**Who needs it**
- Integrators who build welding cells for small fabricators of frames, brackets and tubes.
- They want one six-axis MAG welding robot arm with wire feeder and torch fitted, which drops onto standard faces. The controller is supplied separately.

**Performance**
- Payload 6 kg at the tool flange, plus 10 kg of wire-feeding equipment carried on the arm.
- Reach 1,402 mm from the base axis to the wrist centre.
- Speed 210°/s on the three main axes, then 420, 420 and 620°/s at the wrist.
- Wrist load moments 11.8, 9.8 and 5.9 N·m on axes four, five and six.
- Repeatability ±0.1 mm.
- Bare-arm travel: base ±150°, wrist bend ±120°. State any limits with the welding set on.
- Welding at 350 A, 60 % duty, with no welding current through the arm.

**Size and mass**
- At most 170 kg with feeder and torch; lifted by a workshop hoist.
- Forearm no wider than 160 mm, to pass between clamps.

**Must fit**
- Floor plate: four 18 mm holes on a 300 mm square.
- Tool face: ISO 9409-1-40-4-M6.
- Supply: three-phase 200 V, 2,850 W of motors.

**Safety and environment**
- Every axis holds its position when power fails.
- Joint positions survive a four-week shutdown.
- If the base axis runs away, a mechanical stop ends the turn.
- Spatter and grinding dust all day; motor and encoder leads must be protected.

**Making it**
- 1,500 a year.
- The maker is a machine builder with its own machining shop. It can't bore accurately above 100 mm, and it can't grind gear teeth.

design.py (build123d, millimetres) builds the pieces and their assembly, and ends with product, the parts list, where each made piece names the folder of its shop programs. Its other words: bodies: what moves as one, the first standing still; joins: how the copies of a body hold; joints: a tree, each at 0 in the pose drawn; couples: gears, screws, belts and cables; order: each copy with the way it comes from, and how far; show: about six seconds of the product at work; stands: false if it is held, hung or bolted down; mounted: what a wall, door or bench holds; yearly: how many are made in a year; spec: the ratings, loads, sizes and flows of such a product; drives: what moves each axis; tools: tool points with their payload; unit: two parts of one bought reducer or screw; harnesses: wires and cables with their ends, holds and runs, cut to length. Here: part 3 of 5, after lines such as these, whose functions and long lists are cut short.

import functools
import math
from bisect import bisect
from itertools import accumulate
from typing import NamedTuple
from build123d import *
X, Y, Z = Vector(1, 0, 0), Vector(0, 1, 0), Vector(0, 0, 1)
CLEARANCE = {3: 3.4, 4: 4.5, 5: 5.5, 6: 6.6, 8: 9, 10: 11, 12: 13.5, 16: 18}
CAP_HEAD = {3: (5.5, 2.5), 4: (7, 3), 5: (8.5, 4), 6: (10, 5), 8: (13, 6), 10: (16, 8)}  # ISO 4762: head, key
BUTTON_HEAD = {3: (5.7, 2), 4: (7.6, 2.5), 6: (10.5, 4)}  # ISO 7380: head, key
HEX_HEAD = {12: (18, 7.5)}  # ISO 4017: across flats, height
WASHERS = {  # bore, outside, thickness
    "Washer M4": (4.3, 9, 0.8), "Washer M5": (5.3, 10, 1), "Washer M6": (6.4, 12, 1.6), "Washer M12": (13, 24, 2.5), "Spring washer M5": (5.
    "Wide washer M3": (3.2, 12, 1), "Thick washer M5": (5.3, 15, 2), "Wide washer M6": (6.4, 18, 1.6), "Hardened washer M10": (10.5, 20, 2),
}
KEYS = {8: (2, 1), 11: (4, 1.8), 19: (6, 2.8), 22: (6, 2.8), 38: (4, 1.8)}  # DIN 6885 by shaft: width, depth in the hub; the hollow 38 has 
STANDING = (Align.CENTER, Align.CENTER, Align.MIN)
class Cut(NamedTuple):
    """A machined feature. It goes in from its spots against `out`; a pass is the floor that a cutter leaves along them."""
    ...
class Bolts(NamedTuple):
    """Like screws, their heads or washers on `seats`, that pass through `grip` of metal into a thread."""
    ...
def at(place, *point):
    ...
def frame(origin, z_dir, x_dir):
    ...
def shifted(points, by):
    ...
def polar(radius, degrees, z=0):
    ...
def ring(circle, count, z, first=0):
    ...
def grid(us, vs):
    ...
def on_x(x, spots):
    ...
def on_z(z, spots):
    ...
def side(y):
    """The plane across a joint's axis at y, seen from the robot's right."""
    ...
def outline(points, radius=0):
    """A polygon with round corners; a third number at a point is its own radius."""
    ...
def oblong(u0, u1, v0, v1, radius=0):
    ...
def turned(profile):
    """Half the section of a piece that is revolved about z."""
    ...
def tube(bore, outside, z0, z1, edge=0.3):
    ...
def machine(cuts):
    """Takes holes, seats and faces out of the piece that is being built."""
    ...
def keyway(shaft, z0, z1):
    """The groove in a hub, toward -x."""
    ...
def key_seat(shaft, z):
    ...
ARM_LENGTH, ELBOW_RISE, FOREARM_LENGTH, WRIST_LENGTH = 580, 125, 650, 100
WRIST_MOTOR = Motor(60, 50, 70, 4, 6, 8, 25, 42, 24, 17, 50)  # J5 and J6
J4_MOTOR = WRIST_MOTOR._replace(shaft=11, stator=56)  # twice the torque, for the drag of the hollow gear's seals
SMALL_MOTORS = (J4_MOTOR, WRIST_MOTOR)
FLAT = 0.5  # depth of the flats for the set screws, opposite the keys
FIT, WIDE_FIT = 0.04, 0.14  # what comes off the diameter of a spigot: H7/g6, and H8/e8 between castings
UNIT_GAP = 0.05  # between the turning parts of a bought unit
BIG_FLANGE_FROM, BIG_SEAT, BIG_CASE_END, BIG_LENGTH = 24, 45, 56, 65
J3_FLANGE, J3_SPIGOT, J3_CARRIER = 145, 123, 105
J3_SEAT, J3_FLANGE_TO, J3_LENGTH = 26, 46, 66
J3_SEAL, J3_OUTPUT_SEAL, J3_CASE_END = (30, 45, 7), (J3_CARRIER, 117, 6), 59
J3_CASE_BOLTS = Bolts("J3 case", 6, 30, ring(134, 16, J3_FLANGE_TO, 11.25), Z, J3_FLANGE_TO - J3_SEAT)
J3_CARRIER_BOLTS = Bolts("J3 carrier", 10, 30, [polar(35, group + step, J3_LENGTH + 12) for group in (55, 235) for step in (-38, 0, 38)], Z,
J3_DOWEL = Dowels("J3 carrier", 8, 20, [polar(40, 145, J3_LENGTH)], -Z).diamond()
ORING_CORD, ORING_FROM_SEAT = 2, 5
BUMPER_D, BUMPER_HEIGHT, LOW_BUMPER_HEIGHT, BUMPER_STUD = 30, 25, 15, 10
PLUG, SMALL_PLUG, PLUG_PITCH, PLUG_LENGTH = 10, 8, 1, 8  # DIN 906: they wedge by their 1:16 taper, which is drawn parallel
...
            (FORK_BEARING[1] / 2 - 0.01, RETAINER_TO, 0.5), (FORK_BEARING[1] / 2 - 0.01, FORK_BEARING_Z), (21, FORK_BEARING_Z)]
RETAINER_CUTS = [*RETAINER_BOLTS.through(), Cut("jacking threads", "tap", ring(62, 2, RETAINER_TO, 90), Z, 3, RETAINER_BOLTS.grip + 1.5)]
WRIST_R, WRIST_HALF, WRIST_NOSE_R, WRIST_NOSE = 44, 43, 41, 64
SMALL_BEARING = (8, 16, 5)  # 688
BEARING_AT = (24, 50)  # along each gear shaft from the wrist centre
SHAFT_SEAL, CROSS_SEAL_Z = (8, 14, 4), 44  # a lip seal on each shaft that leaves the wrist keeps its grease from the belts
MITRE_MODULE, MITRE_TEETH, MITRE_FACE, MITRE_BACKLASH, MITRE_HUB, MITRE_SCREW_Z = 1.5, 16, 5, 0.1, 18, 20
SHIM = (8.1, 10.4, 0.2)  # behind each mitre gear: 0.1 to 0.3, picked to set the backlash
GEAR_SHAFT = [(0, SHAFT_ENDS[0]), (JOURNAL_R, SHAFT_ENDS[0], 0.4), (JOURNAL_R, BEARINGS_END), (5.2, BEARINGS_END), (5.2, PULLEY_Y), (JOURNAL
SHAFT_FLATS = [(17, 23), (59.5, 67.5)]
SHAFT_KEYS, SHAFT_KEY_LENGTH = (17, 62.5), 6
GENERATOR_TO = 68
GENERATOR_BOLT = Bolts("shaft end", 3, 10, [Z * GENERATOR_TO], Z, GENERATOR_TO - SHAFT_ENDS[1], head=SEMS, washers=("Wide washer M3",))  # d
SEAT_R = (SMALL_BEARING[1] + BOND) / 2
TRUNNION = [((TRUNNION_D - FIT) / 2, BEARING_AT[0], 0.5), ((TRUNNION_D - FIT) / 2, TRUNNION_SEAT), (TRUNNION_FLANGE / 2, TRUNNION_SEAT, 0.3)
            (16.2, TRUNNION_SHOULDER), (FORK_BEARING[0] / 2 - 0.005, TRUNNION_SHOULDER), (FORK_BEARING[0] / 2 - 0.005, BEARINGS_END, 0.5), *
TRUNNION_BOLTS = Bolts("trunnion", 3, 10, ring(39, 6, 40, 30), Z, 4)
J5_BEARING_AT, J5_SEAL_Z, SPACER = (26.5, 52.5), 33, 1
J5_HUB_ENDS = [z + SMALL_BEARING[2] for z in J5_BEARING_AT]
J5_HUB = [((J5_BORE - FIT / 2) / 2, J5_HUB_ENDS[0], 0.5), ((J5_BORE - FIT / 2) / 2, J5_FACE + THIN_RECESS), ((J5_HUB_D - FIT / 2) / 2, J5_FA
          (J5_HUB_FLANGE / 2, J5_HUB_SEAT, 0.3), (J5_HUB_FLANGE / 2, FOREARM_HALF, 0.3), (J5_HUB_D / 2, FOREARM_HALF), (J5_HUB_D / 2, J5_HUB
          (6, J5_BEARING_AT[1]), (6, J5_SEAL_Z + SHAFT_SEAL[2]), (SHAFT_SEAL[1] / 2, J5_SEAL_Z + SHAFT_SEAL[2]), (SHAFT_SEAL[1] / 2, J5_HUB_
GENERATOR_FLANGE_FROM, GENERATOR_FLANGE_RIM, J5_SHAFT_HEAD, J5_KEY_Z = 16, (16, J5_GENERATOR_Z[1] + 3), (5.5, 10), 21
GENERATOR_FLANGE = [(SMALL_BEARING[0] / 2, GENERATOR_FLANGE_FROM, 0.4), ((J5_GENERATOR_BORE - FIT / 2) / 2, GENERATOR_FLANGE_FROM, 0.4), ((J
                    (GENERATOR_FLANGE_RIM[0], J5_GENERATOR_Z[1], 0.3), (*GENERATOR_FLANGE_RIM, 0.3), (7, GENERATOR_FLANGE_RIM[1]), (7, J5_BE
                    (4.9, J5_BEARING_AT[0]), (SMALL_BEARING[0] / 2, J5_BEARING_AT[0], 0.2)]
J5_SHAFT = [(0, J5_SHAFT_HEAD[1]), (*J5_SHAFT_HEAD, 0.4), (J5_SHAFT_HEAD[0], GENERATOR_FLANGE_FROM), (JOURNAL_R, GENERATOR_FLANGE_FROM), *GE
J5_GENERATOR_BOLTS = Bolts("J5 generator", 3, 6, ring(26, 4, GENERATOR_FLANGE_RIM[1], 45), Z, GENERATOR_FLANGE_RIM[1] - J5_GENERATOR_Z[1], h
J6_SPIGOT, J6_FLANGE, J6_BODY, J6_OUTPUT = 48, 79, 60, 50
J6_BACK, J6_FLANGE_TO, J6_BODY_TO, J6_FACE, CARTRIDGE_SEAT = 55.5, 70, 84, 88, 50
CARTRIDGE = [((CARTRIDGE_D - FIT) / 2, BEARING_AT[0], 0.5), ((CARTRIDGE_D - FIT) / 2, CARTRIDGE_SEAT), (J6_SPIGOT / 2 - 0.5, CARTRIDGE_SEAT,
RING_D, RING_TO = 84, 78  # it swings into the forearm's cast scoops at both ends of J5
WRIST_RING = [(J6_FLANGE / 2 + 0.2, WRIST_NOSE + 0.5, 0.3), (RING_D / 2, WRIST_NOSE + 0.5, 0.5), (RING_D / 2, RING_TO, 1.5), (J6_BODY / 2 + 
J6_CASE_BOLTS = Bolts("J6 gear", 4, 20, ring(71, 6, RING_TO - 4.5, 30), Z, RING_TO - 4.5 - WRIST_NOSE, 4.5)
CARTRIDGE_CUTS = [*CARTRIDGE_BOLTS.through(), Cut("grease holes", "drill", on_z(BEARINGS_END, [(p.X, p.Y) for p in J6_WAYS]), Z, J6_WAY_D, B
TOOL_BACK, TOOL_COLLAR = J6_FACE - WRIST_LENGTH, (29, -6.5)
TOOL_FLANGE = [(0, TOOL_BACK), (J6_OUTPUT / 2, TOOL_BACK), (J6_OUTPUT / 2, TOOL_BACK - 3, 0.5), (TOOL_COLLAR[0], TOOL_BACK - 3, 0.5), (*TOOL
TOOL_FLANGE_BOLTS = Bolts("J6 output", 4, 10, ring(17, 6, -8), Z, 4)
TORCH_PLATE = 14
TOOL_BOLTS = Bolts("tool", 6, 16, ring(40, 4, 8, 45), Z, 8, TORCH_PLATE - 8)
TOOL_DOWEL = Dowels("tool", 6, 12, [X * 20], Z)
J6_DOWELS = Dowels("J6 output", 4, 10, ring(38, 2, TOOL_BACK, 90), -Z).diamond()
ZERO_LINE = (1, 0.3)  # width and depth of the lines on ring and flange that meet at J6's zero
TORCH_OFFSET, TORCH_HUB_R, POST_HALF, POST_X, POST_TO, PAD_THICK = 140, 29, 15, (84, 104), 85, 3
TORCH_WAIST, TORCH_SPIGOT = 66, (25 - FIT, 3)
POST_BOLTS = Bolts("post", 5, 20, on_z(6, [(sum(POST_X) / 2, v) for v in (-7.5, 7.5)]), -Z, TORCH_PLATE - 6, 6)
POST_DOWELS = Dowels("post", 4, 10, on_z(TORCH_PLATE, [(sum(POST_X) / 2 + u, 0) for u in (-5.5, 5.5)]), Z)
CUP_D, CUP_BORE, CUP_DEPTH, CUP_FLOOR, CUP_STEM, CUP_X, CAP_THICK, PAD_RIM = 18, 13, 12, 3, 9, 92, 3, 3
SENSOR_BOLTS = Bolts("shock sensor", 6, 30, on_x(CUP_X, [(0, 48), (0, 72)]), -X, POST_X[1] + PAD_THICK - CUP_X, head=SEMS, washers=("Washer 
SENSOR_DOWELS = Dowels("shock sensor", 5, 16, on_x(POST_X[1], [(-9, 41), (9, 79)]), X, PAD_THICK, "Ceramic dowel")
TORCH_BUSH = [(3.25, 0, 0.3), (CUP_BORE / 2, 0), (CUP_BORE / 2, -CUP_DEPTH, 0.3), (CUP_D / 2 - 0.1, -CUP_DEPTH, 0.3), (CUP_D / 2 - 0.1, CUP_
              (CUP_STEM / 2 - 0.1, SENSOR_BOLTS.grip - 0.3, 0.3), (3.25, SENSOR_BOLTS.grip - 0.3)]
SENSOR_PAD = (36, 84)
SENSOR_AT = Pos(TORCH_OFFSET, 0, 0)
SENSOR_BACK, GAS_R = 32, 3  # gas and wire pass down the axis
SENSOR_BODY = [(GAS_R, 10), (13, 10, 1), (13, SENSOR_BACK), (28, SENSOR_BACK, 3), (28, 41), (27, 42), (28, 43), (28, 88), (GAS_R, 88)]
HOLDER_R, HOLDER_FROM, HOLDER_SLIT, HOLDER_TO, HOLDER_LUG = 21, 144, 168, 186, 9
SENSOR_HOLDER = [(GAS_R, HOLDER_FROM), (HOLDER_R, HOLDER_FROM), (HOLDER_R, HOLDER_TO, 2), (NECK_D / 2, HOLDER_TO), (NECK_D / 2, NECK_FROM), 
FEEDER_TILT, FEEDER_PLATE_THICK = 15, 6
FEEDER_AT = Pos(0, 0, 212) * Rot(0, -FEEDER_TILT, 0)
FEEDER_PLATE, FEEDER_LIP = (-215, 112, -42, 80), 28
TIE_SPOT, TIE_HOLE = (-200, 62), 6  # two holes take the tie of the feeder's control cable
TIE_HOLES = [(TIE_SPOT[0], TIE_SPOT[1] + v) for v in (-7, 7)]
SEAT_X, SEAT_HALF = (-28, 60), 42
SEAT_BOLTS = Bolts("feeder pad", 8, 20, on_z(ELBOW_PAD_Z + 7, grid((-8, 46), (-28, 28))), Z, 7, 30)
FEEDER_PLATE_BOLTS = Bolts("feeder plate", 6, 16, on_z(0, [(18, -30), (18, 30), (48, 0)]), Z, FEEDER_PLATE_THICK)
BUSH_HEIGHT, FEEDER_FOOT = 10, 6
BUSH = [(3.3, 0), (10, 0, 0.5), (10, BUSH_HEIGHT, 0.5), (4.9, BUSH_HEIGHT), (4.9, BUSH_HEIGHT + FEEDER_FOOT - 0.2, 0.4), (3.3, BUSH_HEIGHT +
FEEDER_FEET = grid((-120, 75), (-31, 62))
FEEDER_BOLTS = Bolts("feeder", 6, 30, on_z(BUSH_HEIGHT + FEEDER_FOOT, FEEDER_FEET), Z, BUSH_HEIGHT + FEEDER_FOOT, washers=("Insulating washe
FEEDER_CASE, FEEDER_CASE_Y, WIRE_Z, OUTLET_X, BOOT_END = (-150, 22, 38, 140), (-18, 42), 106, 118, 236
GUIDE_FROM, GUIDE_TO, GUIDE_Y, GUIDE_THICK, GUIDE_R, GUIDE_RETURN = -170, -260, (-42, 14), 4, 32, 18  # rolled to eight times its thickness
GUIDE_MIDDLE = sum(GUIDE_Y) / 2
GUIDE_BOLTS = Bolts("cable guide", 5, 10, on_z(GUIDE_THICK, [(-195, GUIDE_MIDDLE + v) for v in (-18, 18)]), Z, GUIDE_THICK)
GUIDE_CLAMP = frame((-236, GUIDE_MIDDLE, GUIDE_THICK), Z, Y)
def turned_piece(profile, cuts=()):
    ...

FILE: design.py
def make_cable_sleeve():
    with BuildPart() as sleeve:
        revolve(turned(SLEEVE), Axis.Z)
        extrude(Plane.YZ * Pos(0, SLEEVE_TOP + TONGUE) * outline([(-4, 0), (-3.5, -22, 4), (SLEEVE_D, -30), (SLEEVE_D, 0)]), SLEEVE_D, both=True, mode=Mode.SUBTRACT)
        machine(SLEEVE_BOLTS.through())
    return sleeve.part


def make_trunnion():
    return turned_piece(TRUNNION, TRUNNION_BOLTS.through())


def make_bearing_cartridge():
    return turned_piece(CARTRIDGE, CARTRIDGE_CUTS)


GEAR_SHAFT_FLATS = [Cut("flat", "pass", on_x(SMALL_BEARING[0] / 2 - FLAT, [(-8, (z0 + z1) / 2), (8, (z0 + z1) / 2)]), X, z1 - z0, 1) for z0, z1 in SHAFT_FLATS]
SMALL_KEY = KEYS[SMALL_BEARING[0]][0]
KEY_SEATS = [key_seat(SMALL_BEARING[0], z) for z in (*SHAFT_KEYS, J5_KEY_Z)]
KEY_CUTS = [Cut("key seat", "pass", [X * s * (SHAFT_KEY_LENGTH - SMALL_KEY) / 2 for s in (-1, 1)], Z, SMALL_KEY, 1.5).moved(place) for place in KEY_SEATS]
GEAR_SHAFT_CUTS = [*GEAR_SHAFT_FLATS, *KEY_CUTS[:2], *GENERATOR_BOLT.tapped()]


def make_gear_shaft():
    return turned_piece(GEAR_SHAFT, GEAR_SHAFT_CUTS)


J5_SHAFT_CUTS = [GEAR_SHAFT_FLATS[1], *KEY_CUTS[1:], Cut("fitting rod thread", "tap", [Z * J5_SHAFT_HEAD[1]], -Z, 3, 5)]
J5_HUB_CUTS = J5_OUTPUT_BOLTS._replace(grip=FOREARM_HALF - J5_HUB_SEAT).through()


def make_j5_shaft():
    return turned_piece(J5_SHAFT, J5_SHAFT_CUTS)


def make_generator_flange():
    with BuildPart() as flange:
        revolve(turned(GENERATOR_FLANGE), Axis.Z)
        add(keyway(SMALL_BEARING[0], GENERATOR_FLANGE_FROM, J5_BEARING_AT[0]), mode=Mode.SUBTRACT)
        machine(J5_GENERATOR_BOLTS.through())
    return flange.part


def make_j5_hub():
    return turned_piece(J5_HUB, J5_HUB_CUTS)


WRIST_RING_CUTS = [*J6_CASE_BOLTS._replace(grip=RING_TO - J6_CASE_BOLTS.sunk - J6_FLANGE_TO).through(),
                   Cut("zero line", "pass", on_z(RING_TO - ZERO_LINE[1], [(J6_BODY / 2, 0), (RING_D / 2, 0)]), Z, *ZERO_LINE)]


def make_wrist_ring():
    return turned_piece(WRIST_RING, WRIST_RING_CUTS)


TOOL_FLANGE_CUTS = [*TOOL_FLANGE_BOLTS.through(), *TOOL_BOLTS.tapped(3 - TOOL_BACK), *TOOL_DOWEL.pressed(), *J6_DOWELS.pressed(),
                    Cut("zero line", "pass", on_z(TOOL_COLLAR[1] - ZERO_LINE[1], [(0, TOOL_COLLAR[0] + 1), (0, TOOL_COLLAR[0] - 1.5)]), Z, *ZERO_LINE)]


def make_tool_flange():
    return turned_piece(TOOL_FLANGE, TOOL_FLANGE_CUTS)


def make_insulating_bush():
    return turned_piece(BUSH)


def washer_profile(name):
    bore, outside, thickness = WASHERS[name]
    return tube(bore, outside, 0, thickness, thickness / 10)


def make_insulating_washer():
    return turned_piece(washer_profile("Insulating washer"))


def make_bearing_retainer():
    return turned_piece(RETAINER, RETAINER_CUTS)


def make_torch_bush():
    return turned_piece(TORCH_BUSH)


def tip_radius(teeth):
    return round(teeth * BELT_PITCH / (2 * math.pi) - PITCH_LINE, 2)


def pulley_profile(teeth, bore):
    tip, wide = tip_radius(teeth), PULLEY_RIM + PULLEY_TEETH_WIDE
    return [(bore / 2, 0, 0.3), (tip + PULLEY_RIM_HEIGHT, 0), (tip + PULLEY_RIM_HEIGHT, PULLEY_RIM), (tip, PULLEY_RIM), (tip, wide), (bore / 2, wide, 0.3)]


PULLEY_MIDDLE = PULLEY_RIM + PULLEY_TEETH_WIDE / 2

def pulley_thread(teeth, bore):
    return Cut("set screw thread", "tap", [Vector(tip_radius(teeth), 0, PULLEY_MIDDLE)], X, 3, tip_radius(teeth) - bore / 2 + 1.5)


def pulley(teeth, bore):
    with BuildPart() as wheel:
        revolve(turned(pulley_profile(teeth, bore)), Axis.Z)
        with BuildSketch(Plane.XY.offset(PULLEY_RIM)):
            with PolarLocations(tip_radius(teeth) - GROOVE_DEPTH + GROOVE_D, teeth):
                SlotCenterToCenter(GROOVE_D, GROOVE_D)
        extrude(amount=PULLEY_TEETH_WIDE, mode=Mode.SUBTRACT)
        add(keyway(bore, 0, PULLEY_RIM + PULLEY_TEETH_WIDE), mode=Mode.SUBTRACT)
        machine([pulley_thread(teeth, bore)])
    return wheel.part


def make_small_pulley():
    return pulley(SMALL_PULLEY, WRIST_MOTOR.shaft)


def make_middle_pulley():
    return pulley(MIDDLE_PULLEY, WRIST_MOTOR.shaft)


def make_motor_pulley():
    return pulley(MIDDLE_PULLEY, J4_MOTOR.shaft)


def make_large_pulley():
    return pulley(LARGE_PULLEY, J4_SHAFT)


MITRE_R = MITRE_MODULE * MITRE_TEETH / 2
MITRE_CONE = MITRE_R * math.sqrt(2)
MITRE_TIP = MITRE_R + MITRE_MODULE / math.sqrt(2)
MITRE_TOE, MITRE_CROWN, MITRE_LAND = MITRE_R * (1 - MITRE_FACE / MITRE_CONE), 2 * MITRE_R - MITRE_TIP, 12.8
MITRE_BLANK = [(SMALL_BEARING[0] / 2, MITRE_TOE, 0.3), (MITRE_TIP * MITRE_TOE / MITRE_CROWN, MITRE_TOE), (MITRE_LAND, MITRE_CROWN * MITRE_LAND / MITRE_TIP), (MITRE_LAND, 2 * MITRE_R - MITRE_LAND),
               (MITRE_HUB / 2, 2 * MITRE_R - MITRE_HUB / 2), (MITRE_HUB / 2, BEARING_AT[0] - 1, 0.3), (6, BEARING_AT[0] - 1), (6, BEARING_AT[0] - SHIM[2]), (SMALL_BEARING[0] / 2, BEARING_AT[0] - SHIM[2], 0.2)]
MITRE_THREAD = Cut("set screw thread", "tap", [Vector(MITRE_HUB / 2, 0, MITRE_SCREW_Z)], X, 3, (MITRE_HUB - SMALL_BEARING[0]) / 2 + 1.5)


def mitre_gap(share):
    """The involute gap between two teeth, at that share of the way from the apex to the back cone."""
    def flank(height, sign):
        radius, pressure = MITRE_CONE + height, math.radians(20)
        angle = math.acos(min(MITRE_CONE * math.cos(pressure) / radius, 1))
        half = (math.pi * MITRE_MODULE + MITRE_BACKLASH) / (4 * MITRE_CONE) + math.tan(angle) - angle - math.tan(pressure) + pressure
        return (radius * math.cos(half) - MITRE_CONE) * share, sign * radius * math.sin(half) * share

    low, root, high = -0.85 * MITRE_MODULE, -1.25 * MITRE_MODULE, 1.3 * MITRE_MODULE
    with BuildSketch(Plane(Vector(MITRE_R, 0, MITRE_R) * share, x_dir=(1, 0, -1), z_dir=(1, 0, 1))) as gap:
        with BuildLine():
            for sign in (1, -1):
                ThreePointArc(flank(low, sign), flank(0, sign), flank(high, sign))
            Polyline(flank(low, 1), flank(root, 1), flank(root, -1), flank(low, -1))
            Line(flank(high, 1), flank(high, -1))
        make_face()
        fillet(gap.vertices().group_by(Axis.X)[0], 0.3 * MITRE_MODULE * share)
    return gap.sketch


# The teeth are cut last, in steel tempered to 30 HRC: the flanks bear 410 MPa at the motor's rated torque and 700 at its peak, of the 760 that they endure
def make_mitre_gear():
    with BuildPart() as gear:
        revolve(turned(MITRE_BLANK), Axis.Z)
        gap = loft([mitre_gap(0.5), mitre_gap(1.05)], ruled=True, mode=Mode.PRIVATE)
        with PolarLocations(0, MITRE_TEETH):
            add(gap, mode=Mode.SUBTRACT)
        add(keyway(SMALL_BEARING[0], 0, BEARING_AT[0]), mode=Mode.SUBTRACT)
        machine([MITRE_THREAD])
    return gear.part


# ================================================================ milled pieces
SEAT_CUTS = [*SEAT_BOLTS.through(), *FEEDER_PLATE_BOLTS.moved(FEEDER_AT).tapped()]


def make_feeder_seat():
    with BuildPart() as seat:
        extrude(Plane.XY.offset(ELBOW_PAD_Z) * oblong(*SEAT_X, -SEAT_HALF, SEAT_HALF), 60)
        split(bisect_by=Plane(FEEDER_AT).offset(-FEEDER_PLATE_THICK), keep=Keep.BOTTOM)
        machine(SEAT_CUTS)
    return seat.part


def torch_bracket_outline():
    lean = math.degrees(math.acos(TORCH_HUB_R / math.hypot(TORCH_WAIST, POST_HALF)) + math.atan2(POST_HALF, TORCH_WAIST))
    touch = polar(TORCH_HUB_R, lean)
    with BuildSketch() as sketch:
        with BuildLine():
            Polyline((touch.X, -touch.Y), (TORCH_WAIST, -POST_HALF), (POST_X[1], -POST_HALF), (POST_X[1], POST_HALF), (TORCH_WAIST, POST_HALF), (touch.X, touch.Y))
            ThreePointArc((touch.X, touch.Y), (-TORCH_HUB_R, 0), (touch.X, -touch.Y))
        make_face()
        fillet(sketch.vertices().group_by(Axis.X)[-2], 60)
        fillet(sketch.vertices().group_by(Axis.X)[-1], 3)
    return sketch.sketch


TORCH_BRACKET_CUTS = [*TOOL_BOLTS.through(), *POST_BOLTS.through(), TOOL_DOWEL.slipped()[0]._replace(depth=TORCH_PLATE + 0.5), *POST_DOWELS.pressed()]


def make_torch_bracket():
    with BuildPart() as bracket:
        extrude(torch_bracket_outline(), TORCH_PLATE)
        revolve(turned([(0, 0), (0, -TORCH_SPIGOT[1]), (TORCH_SPIGOT[0] / 2, -TORCH_SPIGOT[1], 0.4), (TORCH_SPIGOT[0] / 2, 0)]), Axis.Z)
        machine(TORCH_BRACKET_CUTS)
    return bracket.part


CUP_SEATS = Cut("cup seats", "bore", shifted(SENSOR_BOLTS.seats, X * (POST_X[0] - CUP_X)), -X, CUP_D, CUP_X + CUP_FLOOR - POST_X[0])
POST_CUTS = [*POST_BOLTS.tapped(), *POST_DOWELS.slipped(), *SENSOR_DOWELS.pressed(), CUP_SEATS, Cut("stem holes", "drill", CUP_SEATS.spots, -X, CUP_STEM, POST_X[1] - POST_X[0] + 0.5)]


def make_torch_post():
    with BuildPart() as post:
        extrude(Plane.XY.offset(TORCH_PLATE) * oblong(*POST_X, -POST_HALF, POST_HALF), POST_TO - TORCH_PLATE)
        machine(POST_CUTS)
    return post.part


TORCH_PAD_AT = frame((POST_X[1], 0, 0), X, Y)
TORCH_PAD = (-POST_HALF - PAD_RIM, POST_HALF + PAD_RIM, SENSOR_PAD[0] - PAD_RIM, POST_TO + PAD_RIM)
TORCH_PAD_CUTS = [Cut(name, "drill", on_z(PAD_THICK, [(p.Y, p.Z) for p in spots]), Z, d, PAD_THICK + 0.5)
                  for name, spots, d in (("stem holes", SENSOR_BOLTS.seats, CUP_STEM), ("dowel holes", SENSOR_DOWELS.spots, SENSOR_DOWELS.d + 0.1))]


def make_torch_insulator():
    return plate(oblong(*TORCH_PAD), PAD_THICK, TORCH_PAD_CUTS)


def dog_foot():
    return oblong(*(v + FIT * s for v, s in zip(DOG_FOOT, (1, -1, 1, -1))), DOG_CORNER)


def make_stop_dog():
    with BuildPart() as dog:
        extrude(dog_foot(), DOG_SUNK)
        extrude(oblong(DOG_X[0], DOG_X[1] - FIT, -DOG_HALF, DOG_HALF), -DOG_DROP)
        machine(DOG_BOLTS.through())
    return dog.part


def make_stop_pad():
    with BuildPart() as pad:
        with BuildSketch():
            Rectangle(STOP_PAD, DOG_DROP - 1)
        extrude(amount=DOG_X[1] - DOG_X[0])
    return pad.part


def make_stop_pin():
    with BuildPart() as pin:
        Cylinder(STOP_PIN_D / 2, BASE_HEIGHT - STOP_PIN_FOOT, align=STANDING)
    return pin.part


# ================================================================ moulded pieces
def trough_section(inset, top):
    """The channel up to that height, inset from the trough's outside; its walls lean apart by a degree."""
    lean, floor = math.tan(math.radians(1)), BASE_FLOOR + inset
    inner, outer = TROUGH_R[0] + inset, TROUGH_R[1] - inset - lean * (TROUGH_TOP[1] - floor)
    return Plane.XZ * outline([(inner, floor, TROUGH_ROUND - inset), (outer, floor, TROUGH_ROUND - inset), (outer + lean * (top - floor), top), (inner - lean * (top - floor), top)])


def trough_gap():
    """The sector that is left open for the harness; its sides lean 3 degrees."""
    with BuildPart() as gap:
        with BuildSketch(Plane.XY.offset(BASE_FLOOR - 1)):
            Polygon((0, 0), *(polar(2 * DRUM_R, a) for a in (TROUGH_GAP[0], sum(TROUGH_GAP) / 2, TROUGH_GAP[1])), align=None)
        extrude(amount=TROUGH_GAP_TOP - BASE_FLOOR, taper=3)
    return gap.part


def make_loop_trough():
    with BuildPart() as trough:
        revolve(trough_section(0, TROUGH_TOP[1]), Axis.Z)
        with Locations(*shifted(TROUGH_BOLTS.seats, Z * -TROUGH_WALL)):
            Cone(6.5, 7, TROUGH_ROUND, align=STANDING)
        revolve(trough_section(TROUGH_WALL, BASE_HEIGHT), Axis.Z, mode=Mode.SUBTRACT)
        with Locations(*TROUGH_BOLTS.seats):
            Cone(*SCREW_WELL, TROUGH_ROUND, align=STANDING, mode=Mode.SUBTRACT)
        with Locations(Z * TROUGH_TOP[0]):
            Cylinder(LOOP_R, BASE_HEIGHT, align=STANDING, mode=Mode.SUBTRACT)
        add(trough_gap(), mode=Mode.SUBTRACT)
        machine(TROUGH_BOLTS.through())
    return trough.part


def liner_bores():
    with BuildSketch(Plane.XZ) as bores:
        for d, lane in zip(LINER_BORES, (-1, 1)):
            with Locations((lane * LINER_LANE, 0)):
                Circle(d / 2)
    return bores.sketch


def make_clamp_liner():
    """Each line is pressed in through its slit; the lips lie on both faces of the clamp's legs."""
    wide, high = BASE_SADDLE
    with BuildPart() as liner:
        with BuildSketch(Plane.XZ):
            RectangleRounded(wide, high, LINER_CORNER)
        extrude(amount=CLAMP_THICK / 2, both=True)
        with BuildSketch(side(-CLAMP_THICK / 2), side(CLAMP_THICK / 2 + LINER_LIP)):
            RectangleRounded(wide + 2 * LINER_LIP, high, LINER_CORNER)
        extrude(amount=LINER_LIP)
        extrude(liner_bores(), CLAMP_THICK, both=True, mode=Mode.SUBTRACT)
        with GridLocations(wide, 0, 2, 1):
            Box(wide / 2, 2 * CLAMP_THICK, LINER_SLIT, mode=Mode.SUBTRACT)
    return liner.part


# ================================================================ sheet pieces
def pierced(shape, *holes):
    """A flat blank; each of holes is screws that pass it, or (diameter, spots)."""
    with BuildSketch() as blank:
        add(shape)
        for d, spots in ((CLEARANCE[h.size], [(p.X, p.Y) for p in h.seats]) if isinstance(h, Bolts) else h for h in holes):
            with Locations(spots):
                Circle(d / 2, mode=Mode.SUBTRACT)
    return blank.sketch


def plate(blank, thickness, cuts=()):
    with BuildPart() as piece:
        extrude(blank, thickness)
        if cuts:
            machine(cuts)
    return piece.part


def connector_plate_blank():
    with BuildSketch() as blank:
        RectangleRounded(*PLATE_SIZE, 8)
        with Locations(SOCKET_SPOTS):
            RectangleRounded(*SOCKET_CUTOUT, 3, mode=Mode.SUBTRACT)
    return pierced(blank.sketch, PLATE_BOLTS)


CONNECTOR_PLATE_CUTS = [cut for place in SOCKETS for cut in SOCKET_BOLTS.moved(place).tapped(PLATE_THICK)]


def make_connector_plate():
    return plate(connector_plate_blank(), PLATE_THICK, CONNECTOR_PLATE_CUTS)


CELL_BOLTS = clamp_bolts(CELL_SADDLE[0], COVER_THICK, 10)._replace(head="Button screw")
STANDOFFS = [at(BOARD_AT, u, v, 0) for u, v in BOARD_HOLES]


def make_battery_lid():
    return plate(pierced(oblong(*BATTERY_LID, 7), BATTERY_LID_BOLTS, CELL_BOLTS.moved(CELL_CLAMP), (STANDOFF_D, [(p.X, p.Y) for p in STANDOFFS])), COVER_THICK)


def make_nameplate():
    return plate(oblong(-NAMEPLATE[0] / 2, NAMEPLATE[0] / 2, -NAMEPLATE[1] / 2, NAMEPLATE[1] / 2, 2), NAMEPLATE[2])


ARM_CLAMP_BOLTS = clamp_bolts(ARM_SADDLE[0], COVER_THICK)


def make_turret_cover():
    return plate(pierced(outline(SIDE_BOX, 10), SIDE_COVER_BOLTS, ARM_CLAMP_BOLTS.moved(TURRET_CLAMP), (UNION_THREAD + 0.5, [UNION_SPOT])), COVER_THICK)


def make_arm_cover():
    return plate(pierced(outline(ARM_COVER, 5), ARM_COVER_BOLTS, *(ARM_CLAMP_BOLTS.moved(place) for place in ARM_CLAMPS)), COVER_THICK)


def make_elbow_cover():
    return plate(pierced(outline(ELBOW_SIDE, 11), ELBOW_COVER_BOLTS, ARM_CLAMP_BOLTS.moved(ELBOW_CLAMP)), COVER_THICK)


def make_elbow_hatch():
    return plate(pierced(oblong(-HATCH[0] / 2, HATCH[0] / 2, -HATCH[1] / 2, HATCH[1] / 2, 7), HATCH_BOLTS, (GROMMET_HOLE, [(0, 0)])), COVER_THICK)


def motor_plate_blank():
    with BuildSketch() as blank:
        RectangleRounded(*MOTOR_PLATE[:2], 6)
        Circle(WRIST_MOTOR.spigot / 2 + 0.15, mode=Mode.SUBTRACT)
        with Locations([(p.X, p.Y) for p in MOTOR_PLATE_BOLTS.seats]):
            SlotCenterToCenter(TENSION, CLEARANCE[4], mode=Mode.SUBTRACT)
    return blank.sketch


MOTOR_PLATE_CUTS = WRIST_MOTOR_BOLTS.tapped(MOTOR_PLATE[2])


def make_motor_plate():
    return plate(motor_plate_blank(), MOTOR_PLATE[2], MOTOR_PLATE_CUTS)


def motor_bracket_blank():
    return pierced(oblong(-BRACKET_HALF, BRACKET_HALF, -BRACKET_HALF, BRACKET_HALF, 4), (J4_MOTOR.spigot + 0.3, [(0, 0)]))


MOTOR_BRACKET_CUTS = [*J4_MOTOR_BOLTS.tapped(BRACKET_THICK), *BRACKET_BOLTS.tapped(BRACKET_THICK)]


def make_motor_bracket():
    return plate(motor_bracket_blank(), BRACKET_THICK, MOTOR_BRACKET_CUTS)


def angle_section(t, back, reach, foot):
    """Sheet that lies on z = 0 from x = -back, and is bent up at x = reach on a radius of its thickness."""
    return Plane.XZ * outline([(-back, 0), (reach + t, 0, 2 * t), (reach + t, foot), (reach, foot), (reach, t, t), (-back, t)])


def tie_window():
    return oblong(HANGER_DROP - HANGER_BAR - 5, HANGER_DROP - HANGER_BAR, 8 - HANGER_HALF, HANGER_HALF - 8, 2)


def make_loop_hanger():
    with BuildPart() as hanger:
        extrude(angle_section(COVER_THICK, HANGER_BACK, HANGER_REACH, HANGER_DROP), HANGER_HALF, both=True)
        extrude(frame(X * HANGER_REACH, X, Z) * tie_window(), COVER_THICK, mode=Mode.SUBTRACT)
        machine(HANGER_BOLTS.through())
    return hanger.part


def zero_mark_blank():
    return pierced(oblong(-MARK_LENGTH / 2, MARK_LENGTH / 2, -MARK_WIDTH / 2, MARK_WIDTH / 2, 1), MARK_BOLTS)


def make_zero_mark():
    with BuildPart() as mark:
        extrude(zero_mark_blank(), MARK_THICK)
        with BuildSketch(Plane.XY.offset(MARK_THICK)):
            Rectangle(MARK_LINE[0], MARK_WIDTH)
        extrude(amount=-MARK_LINE[1], mode=Mode.SUBTRACT)
    return mark.part


def clamp_blank(width, height, corner=0):
    half, top = width / 2 + CLAMP_LEG, height + CLAMP_CROWN
    with BuildSketch() as blank:
        add(outline([(-half, 0), (half, 0), (half, top, 1.5), (-half, top, 1.5)]))
        RectangleRounded(width, 2 * height, corner or height / 2, mode=Mode.SUBTRACT)
    return blank.sketch


def clamp(width, height, holes, corner=0):
    with BuildPart() as saddle:
        extrude(Plane.XZ * clamp_blank(width, height, corner), CLAMP_THICK / 2, both=True)
        machine(holes)
    return saddle.part


def make_arm_clamp():
    return clamp(*ARM_SADDLE, ARM_CLAMP_BOLTS.tapped())


def make_clamp_pad():
    with BuildPart() as pad:
        with BuildSketch():
            RectangleRounded(ARM_SADDLE[0] - 0.5, CLAMP_THICK + 4, 2)
        extrude(amount=CUSHION)
    return pad.part


def make_base_clamp():
    return clamp(*BASE_SADDLE, SADDLE_BOLTS.through(), LINER_CORNER)


def make_cell_clamp():
    return clamp(*CELL_SADDLE, CELL_BOLTS.tapped())


def notch_seal_blank():
    with BuildSketch() as blank:
        RectangleRounded(*NOTCH)
        split(bisect_by=Plane.XZ, keep=Keep.BOTTOM)
        with Locations([(s * LANE[0], LANE[1]) for s in (-1, 1)]):
            Circle(BUNDLE_D / 2, mode=Mode.SUBTRACT)
            Rectangle(1, 2 * LANE[1], align=(Align.CENTER, Align.MAX), mode=Mode.SUBTRACT)
    return blank.sketch


def make_notch_seal():
    return plate(notch_seal_blank(), NOTCH_SEAL_THICK)


def stop_seal_blank():
    half, reach, _ = STOP_POCKET[0]
    return pierced(outline([(-half, 6), (half, 6), (half, reach, STOP_CORNER), (-half, reach, STOP_CORNER)]), (STOP_PIN_D, [(0, 0)]))


def make_stop_seal():
    return plate(stop_seal_blank(), NOTCH_SEAL_THICK)


FEEDER_PLATE_CUTS = [*FEEDER_BOLTS.tapped(FEEDER_PLATE_THICK), *GUIDE_BOLTS.tapped(FEEDER_PLATE_THICK)]


def make_feeder_plate():
    back, front, right, left = FEEDER_PLATE
    t = FEEDER_PLATE_THICK
    with BuildPart() as deck:
        extrude(side(left) * outline([(back, 0), (back, -t), (front - t, -t, t), (front - t, -FEEDER_LIP), (front, -FEEDER_LIP), (front, 0, 2 * t)]), left - right)
        machine([*FEEDER_PLATE_BOLTS.through(), *FEEDER_PLATE_CUTS, Cut("tie holes", "drill", on_z(0, TIE_HOLES), Z, TIE_HOLE, t + 0.5)])
    return deck.part


GUIDE_THREADS = SADDLE_BOLTS.moved(GUIDE_CLAMP).tapped(GUIDE_THICK)


def make_cable_guide():
    with BuildPart() as guide:
        with BuildSketch(side(GUIDE_Y[1])):
            with Locations((GUIDE_TO, -GUIDE_R)):
                Circle(GUIDE_R + GUIDE_THICK)
                Circle(GUIDE_R, mode=Mode.SUBTRACT)
                Rectangle(2 * GUIDE_R, 4 * GUIDE_R, align=(Align.MIN, Align.CENTER), mode=Mode.SUBTRACT)
            add(oblong(GUIDE_TO, GUIDE_FROM, 0, GUIDE_THICK))
            add(oblong(GUIDE_TO, GUIDE_TO + GUIDE_RETURN, -2 * GUIDE_R - GUIDE_THICK, -2 * GUIDE_R))
        extrude(amount=GUIDE_Y[1] - GUIDE_Y[0])
        machine(GUIDE_BOLTS.through() + GUIDE_THREADS)
    return guide.part


def make_battery_board():
    return plate(pierced(oblong(-BOARD_SIZE[0] / 2, BOARD_SIZE[0] / 2, -BOARD_SIZE[1] / 2, BOARD_SIZE[1] / 2), (3.2, BOARD_HOLES)), BOARD_THICK)


# ================================================================ bought: motors
def motor_section(motor):
    head = CAP_HEAD[motor.screw][0]
    with BuildSketch() as sketch:
        RectangleRounded(motor.square, motor.square, motor.square / 12)
        with PolarLocations(motor.circle / 2 + 10, 4, 45):
            SlotCenterToCenter(20, head + 2, mode=Mode.SUBTRACT)
    return sketch.sketch


def motor_sockets(motor):
    """Mouths of the power and encoder sockets; both face -x."""
    brake, encoder = -motor.stator - motor.brake / 2, -motor.stator - motor.brake - motor.encoder / 2
    if motor in SMALL_MOTORS:
        return Vector(-motor.square / 2 - 2, 0, brake), Vector(-motor.cap / 2 - 4, 0, encoder)
    return Vector(-16, -motor.square / 2 - 13, brake), Vector(-motor.cap / 2 - 6, 0, encoder)


def rotor_profile(motor, play=0):
    shaft, drum, end = motor.shaft / 2 + play, motor.square / 4 + play, -motor.stator - motor.brake - motor.encoder / 2 - play
    front, back = -motor.flange - 4 + play, 6 - motor.stator - play
    return [(0, motor.shaft_length), (shaft, motor.shaft_length, 0.5), (shaft, front), (drum, front), (drum, back), (shaft, back), (shaft, end), (0, end)]


def make_stator(motor):
    with BuildPart() as stator:
        extrude(motor_section(motor), -motor.stator)
        with BuildSketch():
            RectangleRounded(motor.square, motor.square, motor.square / 12)
            with PolarLocations(motor.circle / 2, 4, 45):
                Circle(CLEARANCE[motor.screw] / 2, mode=Mode.SUBTRACT)
        extrude(amount=-motor.flange)
        revolve(turned([(0, 0), ((motor.spigot - FIT) / 2, 0), ((motor.spigot - FIT) / 2, 3, 0.5), (0, 3)]), Axis.Z)
        revolve(turned(rotor_profile(motor, UNIT_GAP)), Axis.Z, mode=Mode.SUBTRACT)
    return stator.part


def shaft_thread(motor):
    return [Cut("end thread", "tap", [Z * motor.shaft_length], Z, motor.end_screw, 16)]


def make_key(shaft, length):
    width = KEYS[shaft][0]
    with BuildPart() as key:
        with BuildSketch():
            SlotOverall(length, width)
        extrude(amount=width)
    return key.part


def make_rotor(motor):
    with BuildPart() as rotor:
        revolve(turned(rotor_profile(motor, -0.005)), Axis.Z)
        length = 24 if motor.end_screw else 14
        add(key_seat(motor.shaft, motor.shaft_length - length / 2 - 0.5) * make_key(motor.shaft, length))
        if motor.end_screw:
            machine(shaft_thread(motor))
        else:
            extrude(Plane.XY.offset(5) * oblong(motor.shaft / 2 - FLAT, motor.shaft, -4, 4), motor.shaft_length, mode=Mode.SUBTRACT)
    return rotor.part


def make_brake(motor):
    mouth = motor_sockets(motor)[0]
    with BuildPart() as brake:
        extrude(Plane.XY.offset(-motor.stator) * motor_section(motor), -motor.brake)
        with BuildSketch(Plane(mouth, x_dir=Y, z_dir=X)):
            RectangleRounded(*((14, 11, 1) if motor in SMALL_MOTORS else (28, 28, 3)))
        extrude(amount=8 if motor in SMALL_MOTORS else 32)
        revolve(turned(rotor_profile(motor, UNIT_GAP)), Axis.Z, mode=Mode.SUBTRACT)
    return brake.part


def make_encoder(motor):
    with BuildPart() as encoder:
        with BuildSketch(Plane.XY.offset(-motor.stator - motor.brake)):
            Circle(motor.cap / 2)
        extrude(amount=-motor.encoder)
        fillet(encoder.edges().sort_by(Axis.Z)[0], motor.encoder / 6)
        with BuildSketch(Plane(motor_sockets(motor)[1], x_dir=Y, z_dir=X)):
            RectangleRounded(18, motor.encoder * 0.6, 2)
        extrude(amount=12)
        if motor not in SMALL_MOTORS:  # the cap's four ears and screws
            ears = [frame(p, -Z, X) for p in ring(motor.cap + 8, 4, -motor.stator - motor.brake - 6, 28)]
            with Locations(ears):
                Cylinder(5.5, 6, align=(Align.CENTER, Align.CENTER, Align.MAX))
            add([place * make_screw("Cap screw", 4, 5) for place in ears])
        revolve(turned(rotor_profile(motor, UNIT_GAP)), Axis.Z, mode=Mode.SUBTRACT)
    return encoder.part


# ================================================================ bought: reducers, with their teeth left undrawn
def grooved(radius, z, toward):
    """The O-ring groove in a spigot, as points of its profile."""
    return [(radius, z - 1.4 * toward), (radius - 1.48, z - 1.4 * toward), (radius - 1.48, z + 1.4 * toward), (radius, z + 1.4 * toward)]


def make_big_case(reducer, bolts):
    spigot, inside, rim = (reducer.spigot - FIT) / 2, reducer.carrier / 2 + UNIT_GAP, reducer.flange / 2
    return turned_piece([(inside, 8), (spigot, 8, 1), (spigot, BIG_FLANGE_FROM), (rim, BIG_FLANGE_FROM, 1), (rim, BIG_SEAT, 1), (spigot, BIG_SEAT), *grooved(spigot, BIG_SEAT + ORING_FROM_SEAT, 1),
                         (spigot, BIG_CASE_END, 1), (inside, BIG_CASE_END), (inside, 44 + UNIT_GAP), (inside + 3, 44 + UNIT_GAP), (inside + 3, 26 - UNIT_GAP), (inside, 26 - UNIT_GAP)], bolts.through())


def make_big_carrier(reducer, bolts, dowel):
    radius = (reducer.carrier - FIT) / 2
    return turned_piece([(13, 2), (20, 2), (20, reducer.face, 1), (radius, reducer.face, 1), (radius, 26), (radius + 3, 26), (radius + 3, 44), (radius, 44), (radius, BIG_LENGTH, 1), (13, BIG_LENGTH)], bolts.tapped() + dowel.slipped())


def input_gear(gear, seal, motor, motor_z, bolt):
    toothed, start, neck, end = gear
    floor, hole = motor_z + motor.shaft_length, CLEARANCE[bolt.size] / 2
    with BuildPart() as pinion:
        revolve(turned([(motor.shaft / 2, start, 0.5), (seal[0] / 2, start, 0.5), (seal[0] / 2, neck, 1), (toothed / 2, neck), (toothed / 2, end, 1), (hole, end), (hole, floor), (motor.shaft / 2, floor)]), Axis.Z)
        add(keyway(motor.shaft, start, floor), mode=Mode.SUBTRACT)
    return pinion.part


def make_j3_case():
    spigot, inside = (J3_SPIGOT - FIT) / 2, J3_CARRIER / 2 + UNIT_GAP
    seal, floor = J3_OUTPUT_SEAL[1] / 2, J3_CASE_END - J3_OUTPUT_SEAL[2]
    return turned_piece([(inside, 0), (spigot, 0, 1), *grooved(spigot, J3_SEAT - ORING_FROM_SEAT, 1), (spigot, J3_SEAT), (J3_FLANGE / 2, J3_SEAT, 0.5), (J3_FLANGE / 2, J3_FLANGE_TO, 0.4), (61, J3_FLANGE_TO),
                         (61, J3_CASE_END, 1), (seal, J3_CASE_END, 0.5), (seal, floor), (inside, floor),
                         (inside, 46 + UNIT_GAP), (inside + 3, 46 + UNIT_GAP), (inside + 3, 26 - UNIT_GAP), (inside, 26 - UNIT_GAP)], J3_CASE_BOLTS.through())


def make_j3_carrier():
    radius = (J3_CARRIER - FIT) / 2
    return turned_piece([(16, 2, 1), (radius, 2), (radius, 26), (radius + 3, 26), (radius + 3, 46), (radius, 46), (radius, J3_LENGTH, 1), (11, J3_LENGTH), (11, 14), (16, 14)], J3_CARRIER_BOLTS.tapped() + J3_DOWEL.slipped())


def make_j4_circular_spline():
    spigot, shaft = (J4_SPIGOT - FIT) / 2, J4_SHAFT / 2 + UNIT_GAP
    return turned_piece([(shaft, -12), (spigot, -12, 1), (spigot, 0), (J4_FLANGE / 2, 0, 0.5), (J4_FLANGE / 2, J4_FLANGE_THICK, 0.5), (35 + UNIT_GAP, J4_FLANGE_THICK), (35 + UNIT_GAP, 8 - UNIT_GAP), (shaft, 8 - UNIT_GAP)], J4_CASE_BOLTS.through())


def make_j4_flexspline():
    radius, shaft, lip = (J4_OUTPUT - FIT) / 2, J4_SHAFT / 2 + UNIT_GAP, J4_FLANGE_THICK + UNIT_GAP
    return turned_piece([(31 + UNIT_GAP, 8), (35, 8), (35, lip), (radius, lip), (radius, J4_LENGTH, 0.8), (shaft, J4_LENGTH), (shaft, 19 + UNIT_GAP), (31 + UNIT_GAP, 19 + UNIT_GAP)], BARREL_BOLTS.tapped())


def make_j4_wave_generator():
    shaft = J4_SHAFT / 2 - 0.01
    with BuildPart() as generator:
        revolve(turned([(J4_HOLLOW / 2, J4_TAIL), (shaft, J4_TAIL, 0.5), (shaft, 8), (31, 8), (31, 19), (shaft, 19), (shaft, J4_LENGTH - 2), (J4_HOLLOW / 2, J4_LENGTH - 2)]), Axis.Z)
        extrude(Plane.XY.offset(J4_TAIL) * oblong(J4_SHAFT / 2 - FLAT, J4_SHAFT, -8, 8), 14, mode=Mode.SUBTRACT)
        add(key_seat(J4_SHAFT, J4_PULLEY_Z + PULLEY_MIDDLE) * make_key(J4_SHAFT, 12))
    return generator.part


def make_j5_circular_spline():
    body, teeth, lip, shoulder = (J5_BODY - FIT) / 2, J5_PITCH_CIRCLE / 2 + UNIT_GAP, J5_OUTPUT / 2 + UNIT_GAP, J5_BACK + J5_CASE_THICK
    return turned_piece([(teeth, J5_BACK), (body, J5_BACK, 0.5), (body, shoulder, 0.3), (J5_PILOT / 2, shoulder), (J5_PILOT / 2, J5_FACE - 2, 0.5), (lip, J5_FACE - 2),
                         (lip, shoulder + UNIT_GAP), (teeth, shoulder + UNIT_GAP)], J5_CASE_HOLES.through())


def make_j5_flexspline():
    teeth, cup, shoulder, step = J5_PITCH_CIRCLE / 2, J5_BACK + J5_CUP, J5_BACK + J5_CASE_THICK, J5_HUB_ENDS[0] - 0.5
    return turned_piece([(teeth - 0.7, J5_GENERATOR_Z[0]), (teeth, J5_GENERATOR_Z[0]), (teeth, shoulder), (J5_OUTPUT / 2, shoulder), (J5_OUTPUT / 2, J5_FACE, 0.5), (J5_BORE / 2, J5_FACE, 0.3), (J5_BORE / 2, step),
                         (SEAT_R, step), (SEAT_R, cup, 0.3), (teeth - 0.7, cup)], J5_OUTPUT_BOLTS.tapped())

J5_GENERATOR_THREADS = J5_GENERATOR_BOLTS.tapped(J5_GENERATOR_Z[1] - J5_GENERATOR_Z[0])


def make_j5_wave_generator():
    return turned_piece(tube(J5_GENERATOR_BORE, J5_PITCH_CIRCLE - 1.5, *J5_GENERATOR_Z), J5_GENERATOR_THREADS)


def make_j6_circular_spline():
    spigot, inside = (J6_SPIGOT - FIT) / 2, J6_OUTPUT / 2 + UNIT_GAP
    return turned_piece([(19.5, J6_BACK), (spigot, J6_BACK, 0.5), (spigot, WRIST_NOSE), (J6_FLANGE / 2, WRIST_NOSE), (J6_FLANGE / 2, J6_FLANGE_TO, 0.5), (J6_BODY / 2, J6_FLANGE_TO), (J6_BODY / 2, J6_BODY_TO, 0.5),
                         (inside, J6_BODY_TO), (inside, 72 - UNIT_GAP), (21 + UNIT_GAP, 72 - UNIT_GAP), (21 + UNIT_GAP, PULLEY_Y - UNIT_GAP), (19.5, PULLEY_Y - UNIT_GAP)], J6_CASE_BOLTS.through())


def make_j6_flexspline():
    radius = (J6_OUTPUT - FIT) / 2
    return turned_piece([(0, 74), (19.5, 74), (19.5, GENERATOR_TO), (19 + UNIT_GAP, GENERATOR_TO), (19 + UNIT_GAP, PULLEY_Y), (21, PULLEY_Y), (21, 72), (radius, 72), (radius, J6_FACE, 0.5), (0, J6_FACE)],
                        J6_OUTPUT_THREADS + J6_DOWELS.moved(Pos(0, 0, WRIST_LENGTH)).slipped())


J6_OUTPUT_THREADS = TOOL_FLANGE_BOLTS.moved(Pos(0, 0, WRIST_LENGTH)).tapped()


def make_j6_wave_generator():
    with BuildPart() as generator:
        revolve(turned(tube(WRIST_MOTOR.shaft, 38, PULLEY_Y, GENERATOR_TO)), Axis.Z)
        add(keyway(WRIST_MOTOR.shaft, PULLEY_Y, GENERATOR_TO), mode=Mode.SUBTRACT)
    return generator.part


# ================================================================ bought: standard parts and fittings
@functools.cache
def make_screw(head, size, length):
    with BuildPart() as screw:
        if head == "Button screw":
            d, key = BUTTON_HEAD[size]
            high = 0.55 * size
            top = [(d / 2, 0.15 * high), (0.45 * d, 0.45 * high), (0.27 * d, high)]
        else:
            d, key = CAP_HEAD[size]
            high = size
            top = [(d / 2, high, size / 10)]
        revolve(turned([(0, -length), (size / 2, -length, min(0.12 * size, 0.6)), (size / 2, 0), (d / 2, 0), *top, (0, high)]), Axis.Z)
        with BuildSketch(Plane.XY.offset(high)):
            RegularPolygon(key / 2, 6, major_radius=False)
        extrude(amount=-0.55 * high, mode=Mode.SUBTRACT)
    return screw.part


def make_sems_screw(bolts):
    plain = make_screw(bolts.head, bolts.size, bolts.length)
    with BuildPart() as screw:
        add(Pos(0, 0, bolts.lift()) * plain)
        for k, washer in enumerate(bolts.washers):
            _, outside, thickness = WASHERS[washer]
            with Locations(Z * bolts.lift(k)):
                Cylinder(outside / 2, thickness, align=STANDING)
    return screw.part


def make_hex_screw(size, length):
    flats, high = HEX_HEAD[size]
    corner = flats / math.sqrt(3)
    with BuildPart() as screw:
        revolve(turned([(0, -length), (size / 2, -length, 0.6), (size / 2, 0), (flats / 2 - 0.1, 0), (corner + 0.1, 1.1), (corner + 0.1, high - 1.1), (flats / 2 - 0.1, high), (0, high)]), Axis.Z)
        with BuildSketch():
            RegularPolygon(corner, 6)
        extrude(amount=length, both=True, mode=Mode.INTERSECT)
    return screw.part


def make_set_screw(size, length):
    with BuildPart() as screw:
        revolve(turned([(0, -length), (size / 2, -length, min(0.12 * size, 0.6)), (size / 2, 0), (0, 0)]), Axis.Z)
        with BuildSketch():
            RegularPolygon(size / 4, 6, major_radius=False)
        extrude(amount=-0.39 * length, mode=Mode.SUBTRACT)
    return screw.part


def make_collar_plug():
    d, top = PLUG_COLLAR[0], PLUG_WASHER + PLUG_COLLAR[1]
    with BuildPart() as plug:
        revolve(turned([(0, PLUG_WASHER - PLUG_LENGTH), (PLUG / 2, PLUG_WASHER - PLUG_LENGTH, 0.6), (PLUG / 2, 0), (d / 2 - 0.25, 0), (d / 2 - 0.25, PLUG_WASHER), (d / 2, PLUG_WASHER), (d / 2, top, 0.5), (0, top)]), Axis.Z)
        with BuildSketch(Plane.XY.offset(top)):
            RegularPolygon(PLUG / 4, 6, major_radius=False)
        extrude(amount=-5, mode=Mode.SUBTRACT)
    return plug.part


def make_grease_union():
    with BuildPart() as union:
        with BuildSketch():
            RegularPolygon(UNION_FLATS / 2, 6, major_radius=False)
            Circle(PLUG / 2, mode=Mode.SUBTRACT)
        extrude(amount=UNION_HEAD)
        revolve(turned(tube(GREASE_WAY, UNION_THREAD, -UNION_BACK, 0)), Axis.Z)
    return union.part


def make_union_nut():
    with BuildPart() as nut:
        with BuildSketch():
            RegularPolygon(UNION_FLATS / 2, 6, major_radius=False)
            Circle(UNION_THREAD / 2, mode=Mode.SUBTRACT)
        extrude(amount=-UNION_NUT)
    return nut.part


def make_tube_fitting():
    d, high, thread = TUBE_FITTING
    return turned_piece([(GREASE_WAY / 2, -thread), (PLUG / 2, -thread, 0.6), (PLUG / 2, 0), (d / 2, 0), (d / 2, high, 1), (GREASE_WAY / 2, high)])


def make_dust_seal():
    bore, rim, floor, lip = DUST_SEAL[0] / 2, DUST_SEAL[1] / 2, BASE_HEIGHT - DUST_SEAL[2], DECK_Z + 0.15
    return turned_piece([(bore, floor), (rim, floor), (rim, floor + 2), (bore + 3, floor + 2), (rim - 0.5, lip - 0.8), (rim - 1, lip), (bore, floor + 2.5)])


def make_bearing_rings(bearing, race):
    bore, outside, width = bearing
    return turned_piece(tube(bore, race, 0, width, 0.1)), turned_piece(tube(race + 2 * UNIT_GAP, outside, 0, width))


def make_lip_seal(seal):
    bore, outside, width = seal
    return turned_piece([(bore / 2 + 1, 0), (outside / 2, 0, 0.5), (outside / 2, width), (outside / 2 - 2, width), (outside / 2 - 2, 2), (bore / 2 + 2.5, 2), (bore / 2 + 2, 4.5), (bore / 2 + 0.6, 4.5), (bore / 2 - 0.15, 3)])


def make_shaft_seal():
    shaft, rim, width = SHAFT_SEAL[0] / 2, SHAFT_SEAL[1] / 2, SHAFT_SEAL[2]
    return turned_piece([(shaft + 0.6, width), (rim, width, 0.3), (rim, 0, 0.3), (rim - 1.1, 0), (rim - 1.1, width - 1.2), (shaft + 1.3, width - 1.2), (shaft + 1.1, 0.6), (shaft + 0.4, 0.6), (shaft - 0.15, 1.5)])


def make_o_ring(bore, cord=ORING_CORD):
    with BuildPart() as o_ring:
        Torus((bore + cord) / 2, cord / 2)
    return o_ring.part


def make_belt(first, second, centres):
    """A toothed belt's back, from a pulley at the origin to one along x; its teeth are left off"""
    lean = math.degrees(math.acos((tip_radius(first) - tip_radius(second)) / centres))
    with BuildPart() as belt:
        with BuildSketch():
            for grow, mode in ((BELT_BACK, Mode.ADD), (0.02, Mode.SUBTRACT)):
                a, b, far = tip_radius(first) + grow, tip_radius(second) + grow, X * centres
                with BuildLine():
                    ThreePointArc(polar(a, lean), polar(a, 180), polar(a, -lean))
                    Line(polar(a, -lean), far + polar(b, -lean))
                    ThreePointArc(far + polar(b, -lean), far + X * b, far + polar(b, lean))
                    Line(far + polar(b, lean), polar(a, lean))
                make_face(mode=mode)
        extrude(amount=BELT_WIDTH / 2, both=True)
    return belt.part


def make_bumper(height):
    return turned_piece([(0, -BUMPER_STUD), (4, -BUMPER_STUD, 0.6), (4, 0), (BUMPER_D / 2, 0), (BUMPER_D / 2, height, 3), (0, height)])


def make_grommet():
    groove, top = GROMMET_HOLE / 2, COVER_THICK + 3
    ways = Cut("cable ways", "bore", ring(2 * GROMMET_LANE, 2, top), Z, GROMMET_BORE, top + 3)
    return turned_piece([(0, -2.5), (groove + 1.5, -2.5, 1.5), (groove + 1.5, 0), (groove, 0), (groove, COVER_THICK), (groove + 3, COVER_THICK), (groove + 3, top, 1.5), (0, top)], [ways])


def make_socket():
    with BuildPart() as socket:
        with BuildSketch():
            RectangleRounded(*SOCKET_FLANGE, 4)
        extrude(amount=SOCKET_BOLTS.grip)
        with BuildSketch():
            RectangleRounded(*HOOD[:2], 5)
        extrude(amount=SOCKET_HEIGHT)
        with BuildSketch():
            RectangleRounded(SOCKET_CUTOUT[0] - 1, SOCKET_CUTOUT[1] - 1, 3)
        extrude(amount=SOCKET_HEIGHT, mode=Mode.SUBTRACT)
        with Locations([(s * HOOD[0] / 2, 0, SOCKET_HEIGHT - 7) for s in (-1, 1)]):  # locking levers
            Box(6, 52, 12)
        machine(SOCKET_BOLTS.through())
    return socket.part


def make_socket_insert():
    with BuildPart() as insert:
        with BuildSketch(Plane.XY.offset(-INSERT_BACK)):
            RectangleRounded(SOCKET_CUTOUT[0] - 1, SOCKET_CUTOUT[1] - 1, 3)
        extrude(amount=SOCKET_HEIGHT + INSERT_BACK)
    return insert.part


def make_plug_hood():
    with BuildPart() as hood:
        for z, wide, high, radius in ((0, HOOD[0], HOOD[1], 5), (22, HOOD[0], HOOD[1], 6), (HOOD[2], HOOD[0] - 2, 46, 16)):
            with BuildSketch(Plane.XY.offset(SOCKET_HEIGHT + z)):
                RectangleRounded(wide, high, radius)
        loft(ruled=True)
        with BuildSketch(Plane.XY.offset(SOCKET_HEIGHT + HOOD[2])):
            RegularPolygon(18, 6)
        extrude(amount=HOOD_GLAND - 8)
        with Locations((0, 0, SOCKET_HEIGHT + HOOD[2] + HOOD_GLAND - 8)):
            Cone(15, 12, 8, align=STANDING)
    return hood.part


# ================================================================ bought: welding equipment
FEEDER_MIDDLE = sum(FEEDER_CASE_Y) / 2
OUTLET_AT = frame((0, FEEDER_MIDDLE, WIRE_Z), X, Y)
EURO_THREAD = (33, 2, 12)  # Euro central torch connector: M33 x 2
FEEDER_SOCKET, FEEDER_TERMINAL, FEEDER_INLET = Vector(-60, 62, 34), Vector(-105, GUIDE_MIDDLE + 8, 28), Vector(FEEDER_CASE[0] - 20, FEEDER_MIDDLE, WIRE_Z)
STAND_FRONT, NIPPLE_LENGTH = OUTLET_X - 18, 24
GAS_NIPPLES = on_x(STAND_FRONT + NIPPLE_LENGTH, [(FEEDER_MIDDLE + 12, 24), (FEEDER_MIDDLE - 12, 68)])  # from the valve, and into the torch connector


def make_wire_feeder():
    deck = BUSH_HEIGHT + FEEDER_FOOT
    back, front, low, high = FEEDER_CASE
    with BuildPart() as feeder:
        extrude(Plane.XY.offset(BUSH_HEIGHT) * pierced(oblong(-132, 100, -42, 73, 10), (10, FEEDER_FEET)), FEEDER_FOOT)
        extrude(Plane.XY.offset(deck) * oblong(FEEDER_TERMINAL.X, 0, -16, 50, 4), low - deck + 10)  # power block
        extrude(side(FEEDER_CASE_Y[1]) * oblong(*FEEDER_CASE, 10), FEEDER_CASE_Y[1] - FEEDER_CASE_Y[0])  # roll case
        extrude(side(FEEDER_CASE_Y[0]) * oblong(back + 34, front - 30, low + 14, high - 10, 4), 2)  # door
        extrude(side(FEEDER_MIDDLE + 22) * outline([(56, deck, 0), (STAND_FRONT, deck, 0), (STAND_FRONT, WIRE_Z + 24), (front, WIRE_Z + 24, 0), (front, WIRE_Z - 22, 0), (56, WIRE_Z - 30)], 8), 44)  # outlet stand
        with Locations(frame((-62, FEEDER_CASE_Y[1], 92), Y, X)):  # gearhead and motor
            Cylinder(42, 36, align=STANDING)
            Cylinder(33, 126, align=STANDING)
        with Locations([(x, FEEDER_MIDDLE, high) for x in (-118, -12)]):  # pressure knobs
            Cylinder(5, 14, align=STANDING)
            with Locations((0, 0, 14)):
                Cylinder(11, 26, align=STANDING)
        with Locations([frame((x, FEEDER_CASE_Y[0], z), -Y, X) for x, z in grid((back + 14, front - 14), (low + 14, high - 14))]):
            Cylinder(5, 2, align=STANDING)
        with Locations(frame(FEEDER_INLET, X, Y)):
            Cylinder(11, 20, align=STANDING)
        with Locations(frame((STAND_FRONT, FEEDER_MIDDLE, WIRE_Z), X, Y)):
            Cylinder(19, OUTLET_X - STAND_FRONT, align=STANDING)
            Cylinder(EURO_THREAD[0] / 2, OUTLET_X - STAND_FRONT + EURO_THREAD[2], align=STANDING)
        with Locations(frame(FEEDER_SOCKET, -Y, X)):
            Cylinder(9, 14, align=STANDING)
        with Locations([frame(p, -X, Y) for p in GAS_NIPPLES]):
            Cylinder(6, NIPPLE_LENGTH, align=STANDING)
    return feeder.part


def make_cable_boot():
    d, _, length = EURO_THREAD
    return turned_piece([(0, OUTLET_X + length + 1), (d / 2, OUTLET_X + length + 1), (d / 2, OUTLET_X), (21, OUTLET_X, 2), (21, OUTLET_X + 44), (17, OUTLET_X + 54), (16, BOOT_END, 3), (0, BOOT_END)])


SENSOR_THREADS = SENSOR_BOLTS.moved(SENSOR_AT.inverse()).tapped()


def make_sensor_body():
    screw = make_screw("Cap screw", 4, 8)
    with BuildPart() as body:
        revolve(turned(SENSOR_BODY), Axis.Z)
        extrude(Plane.YZ.offset(POST_X[1] + PAD_THICK - TORCH_OFFSET) * oblong(-POST_HALF, POST_HALF, *SENSOR_PAD, 2), 12)
        add([frame(p, -Z, X) * screw for p in ring(40, 4, SENSOR_BACK, 45)])
        machine(SENSOR_THREADS + SENSOR_DOWELS.moved(SENSOR_AT.inverse()).slipped())
    return body.part


def make_neck_holder():
    """Slit along and half across, so that the screw in its lug squeezes the neck."""
    screw = make_screw("Cap screw", 5, 16)
    with BuildPart() as holder:
        revolve(turned(SENSOR_HOLDER), Axis.Z)
        extrude(Plane.XZ * oblong(-HOLDER_R - 12, -15, HOLDER_SLIT + 1, HOLDER_TO - 3, 2), HOLDER_LUG, both=True)
        extrude(Plane.XZ * oblong(-40, 0, HOLDER_SLIT, HOLDER_TO), 0.5, both=True, mode=Mode.SUBTRACT)
        extrude(Plane.XZ * oblong(-40, 0, HOLDER_SLIT - 1, HOLDER_SLIT), 30, both=True, mode=Mode.SUBTRACT)
        add([frame((-HOLDER_R - 5, -HOLDER_LUG, HOLDER_SLIT + 8), -Y, X) * screw, frame((0, 3 - HOLDER_R, HOLDER_FROM + 9), -Y, X) * screw])
    return holder.part
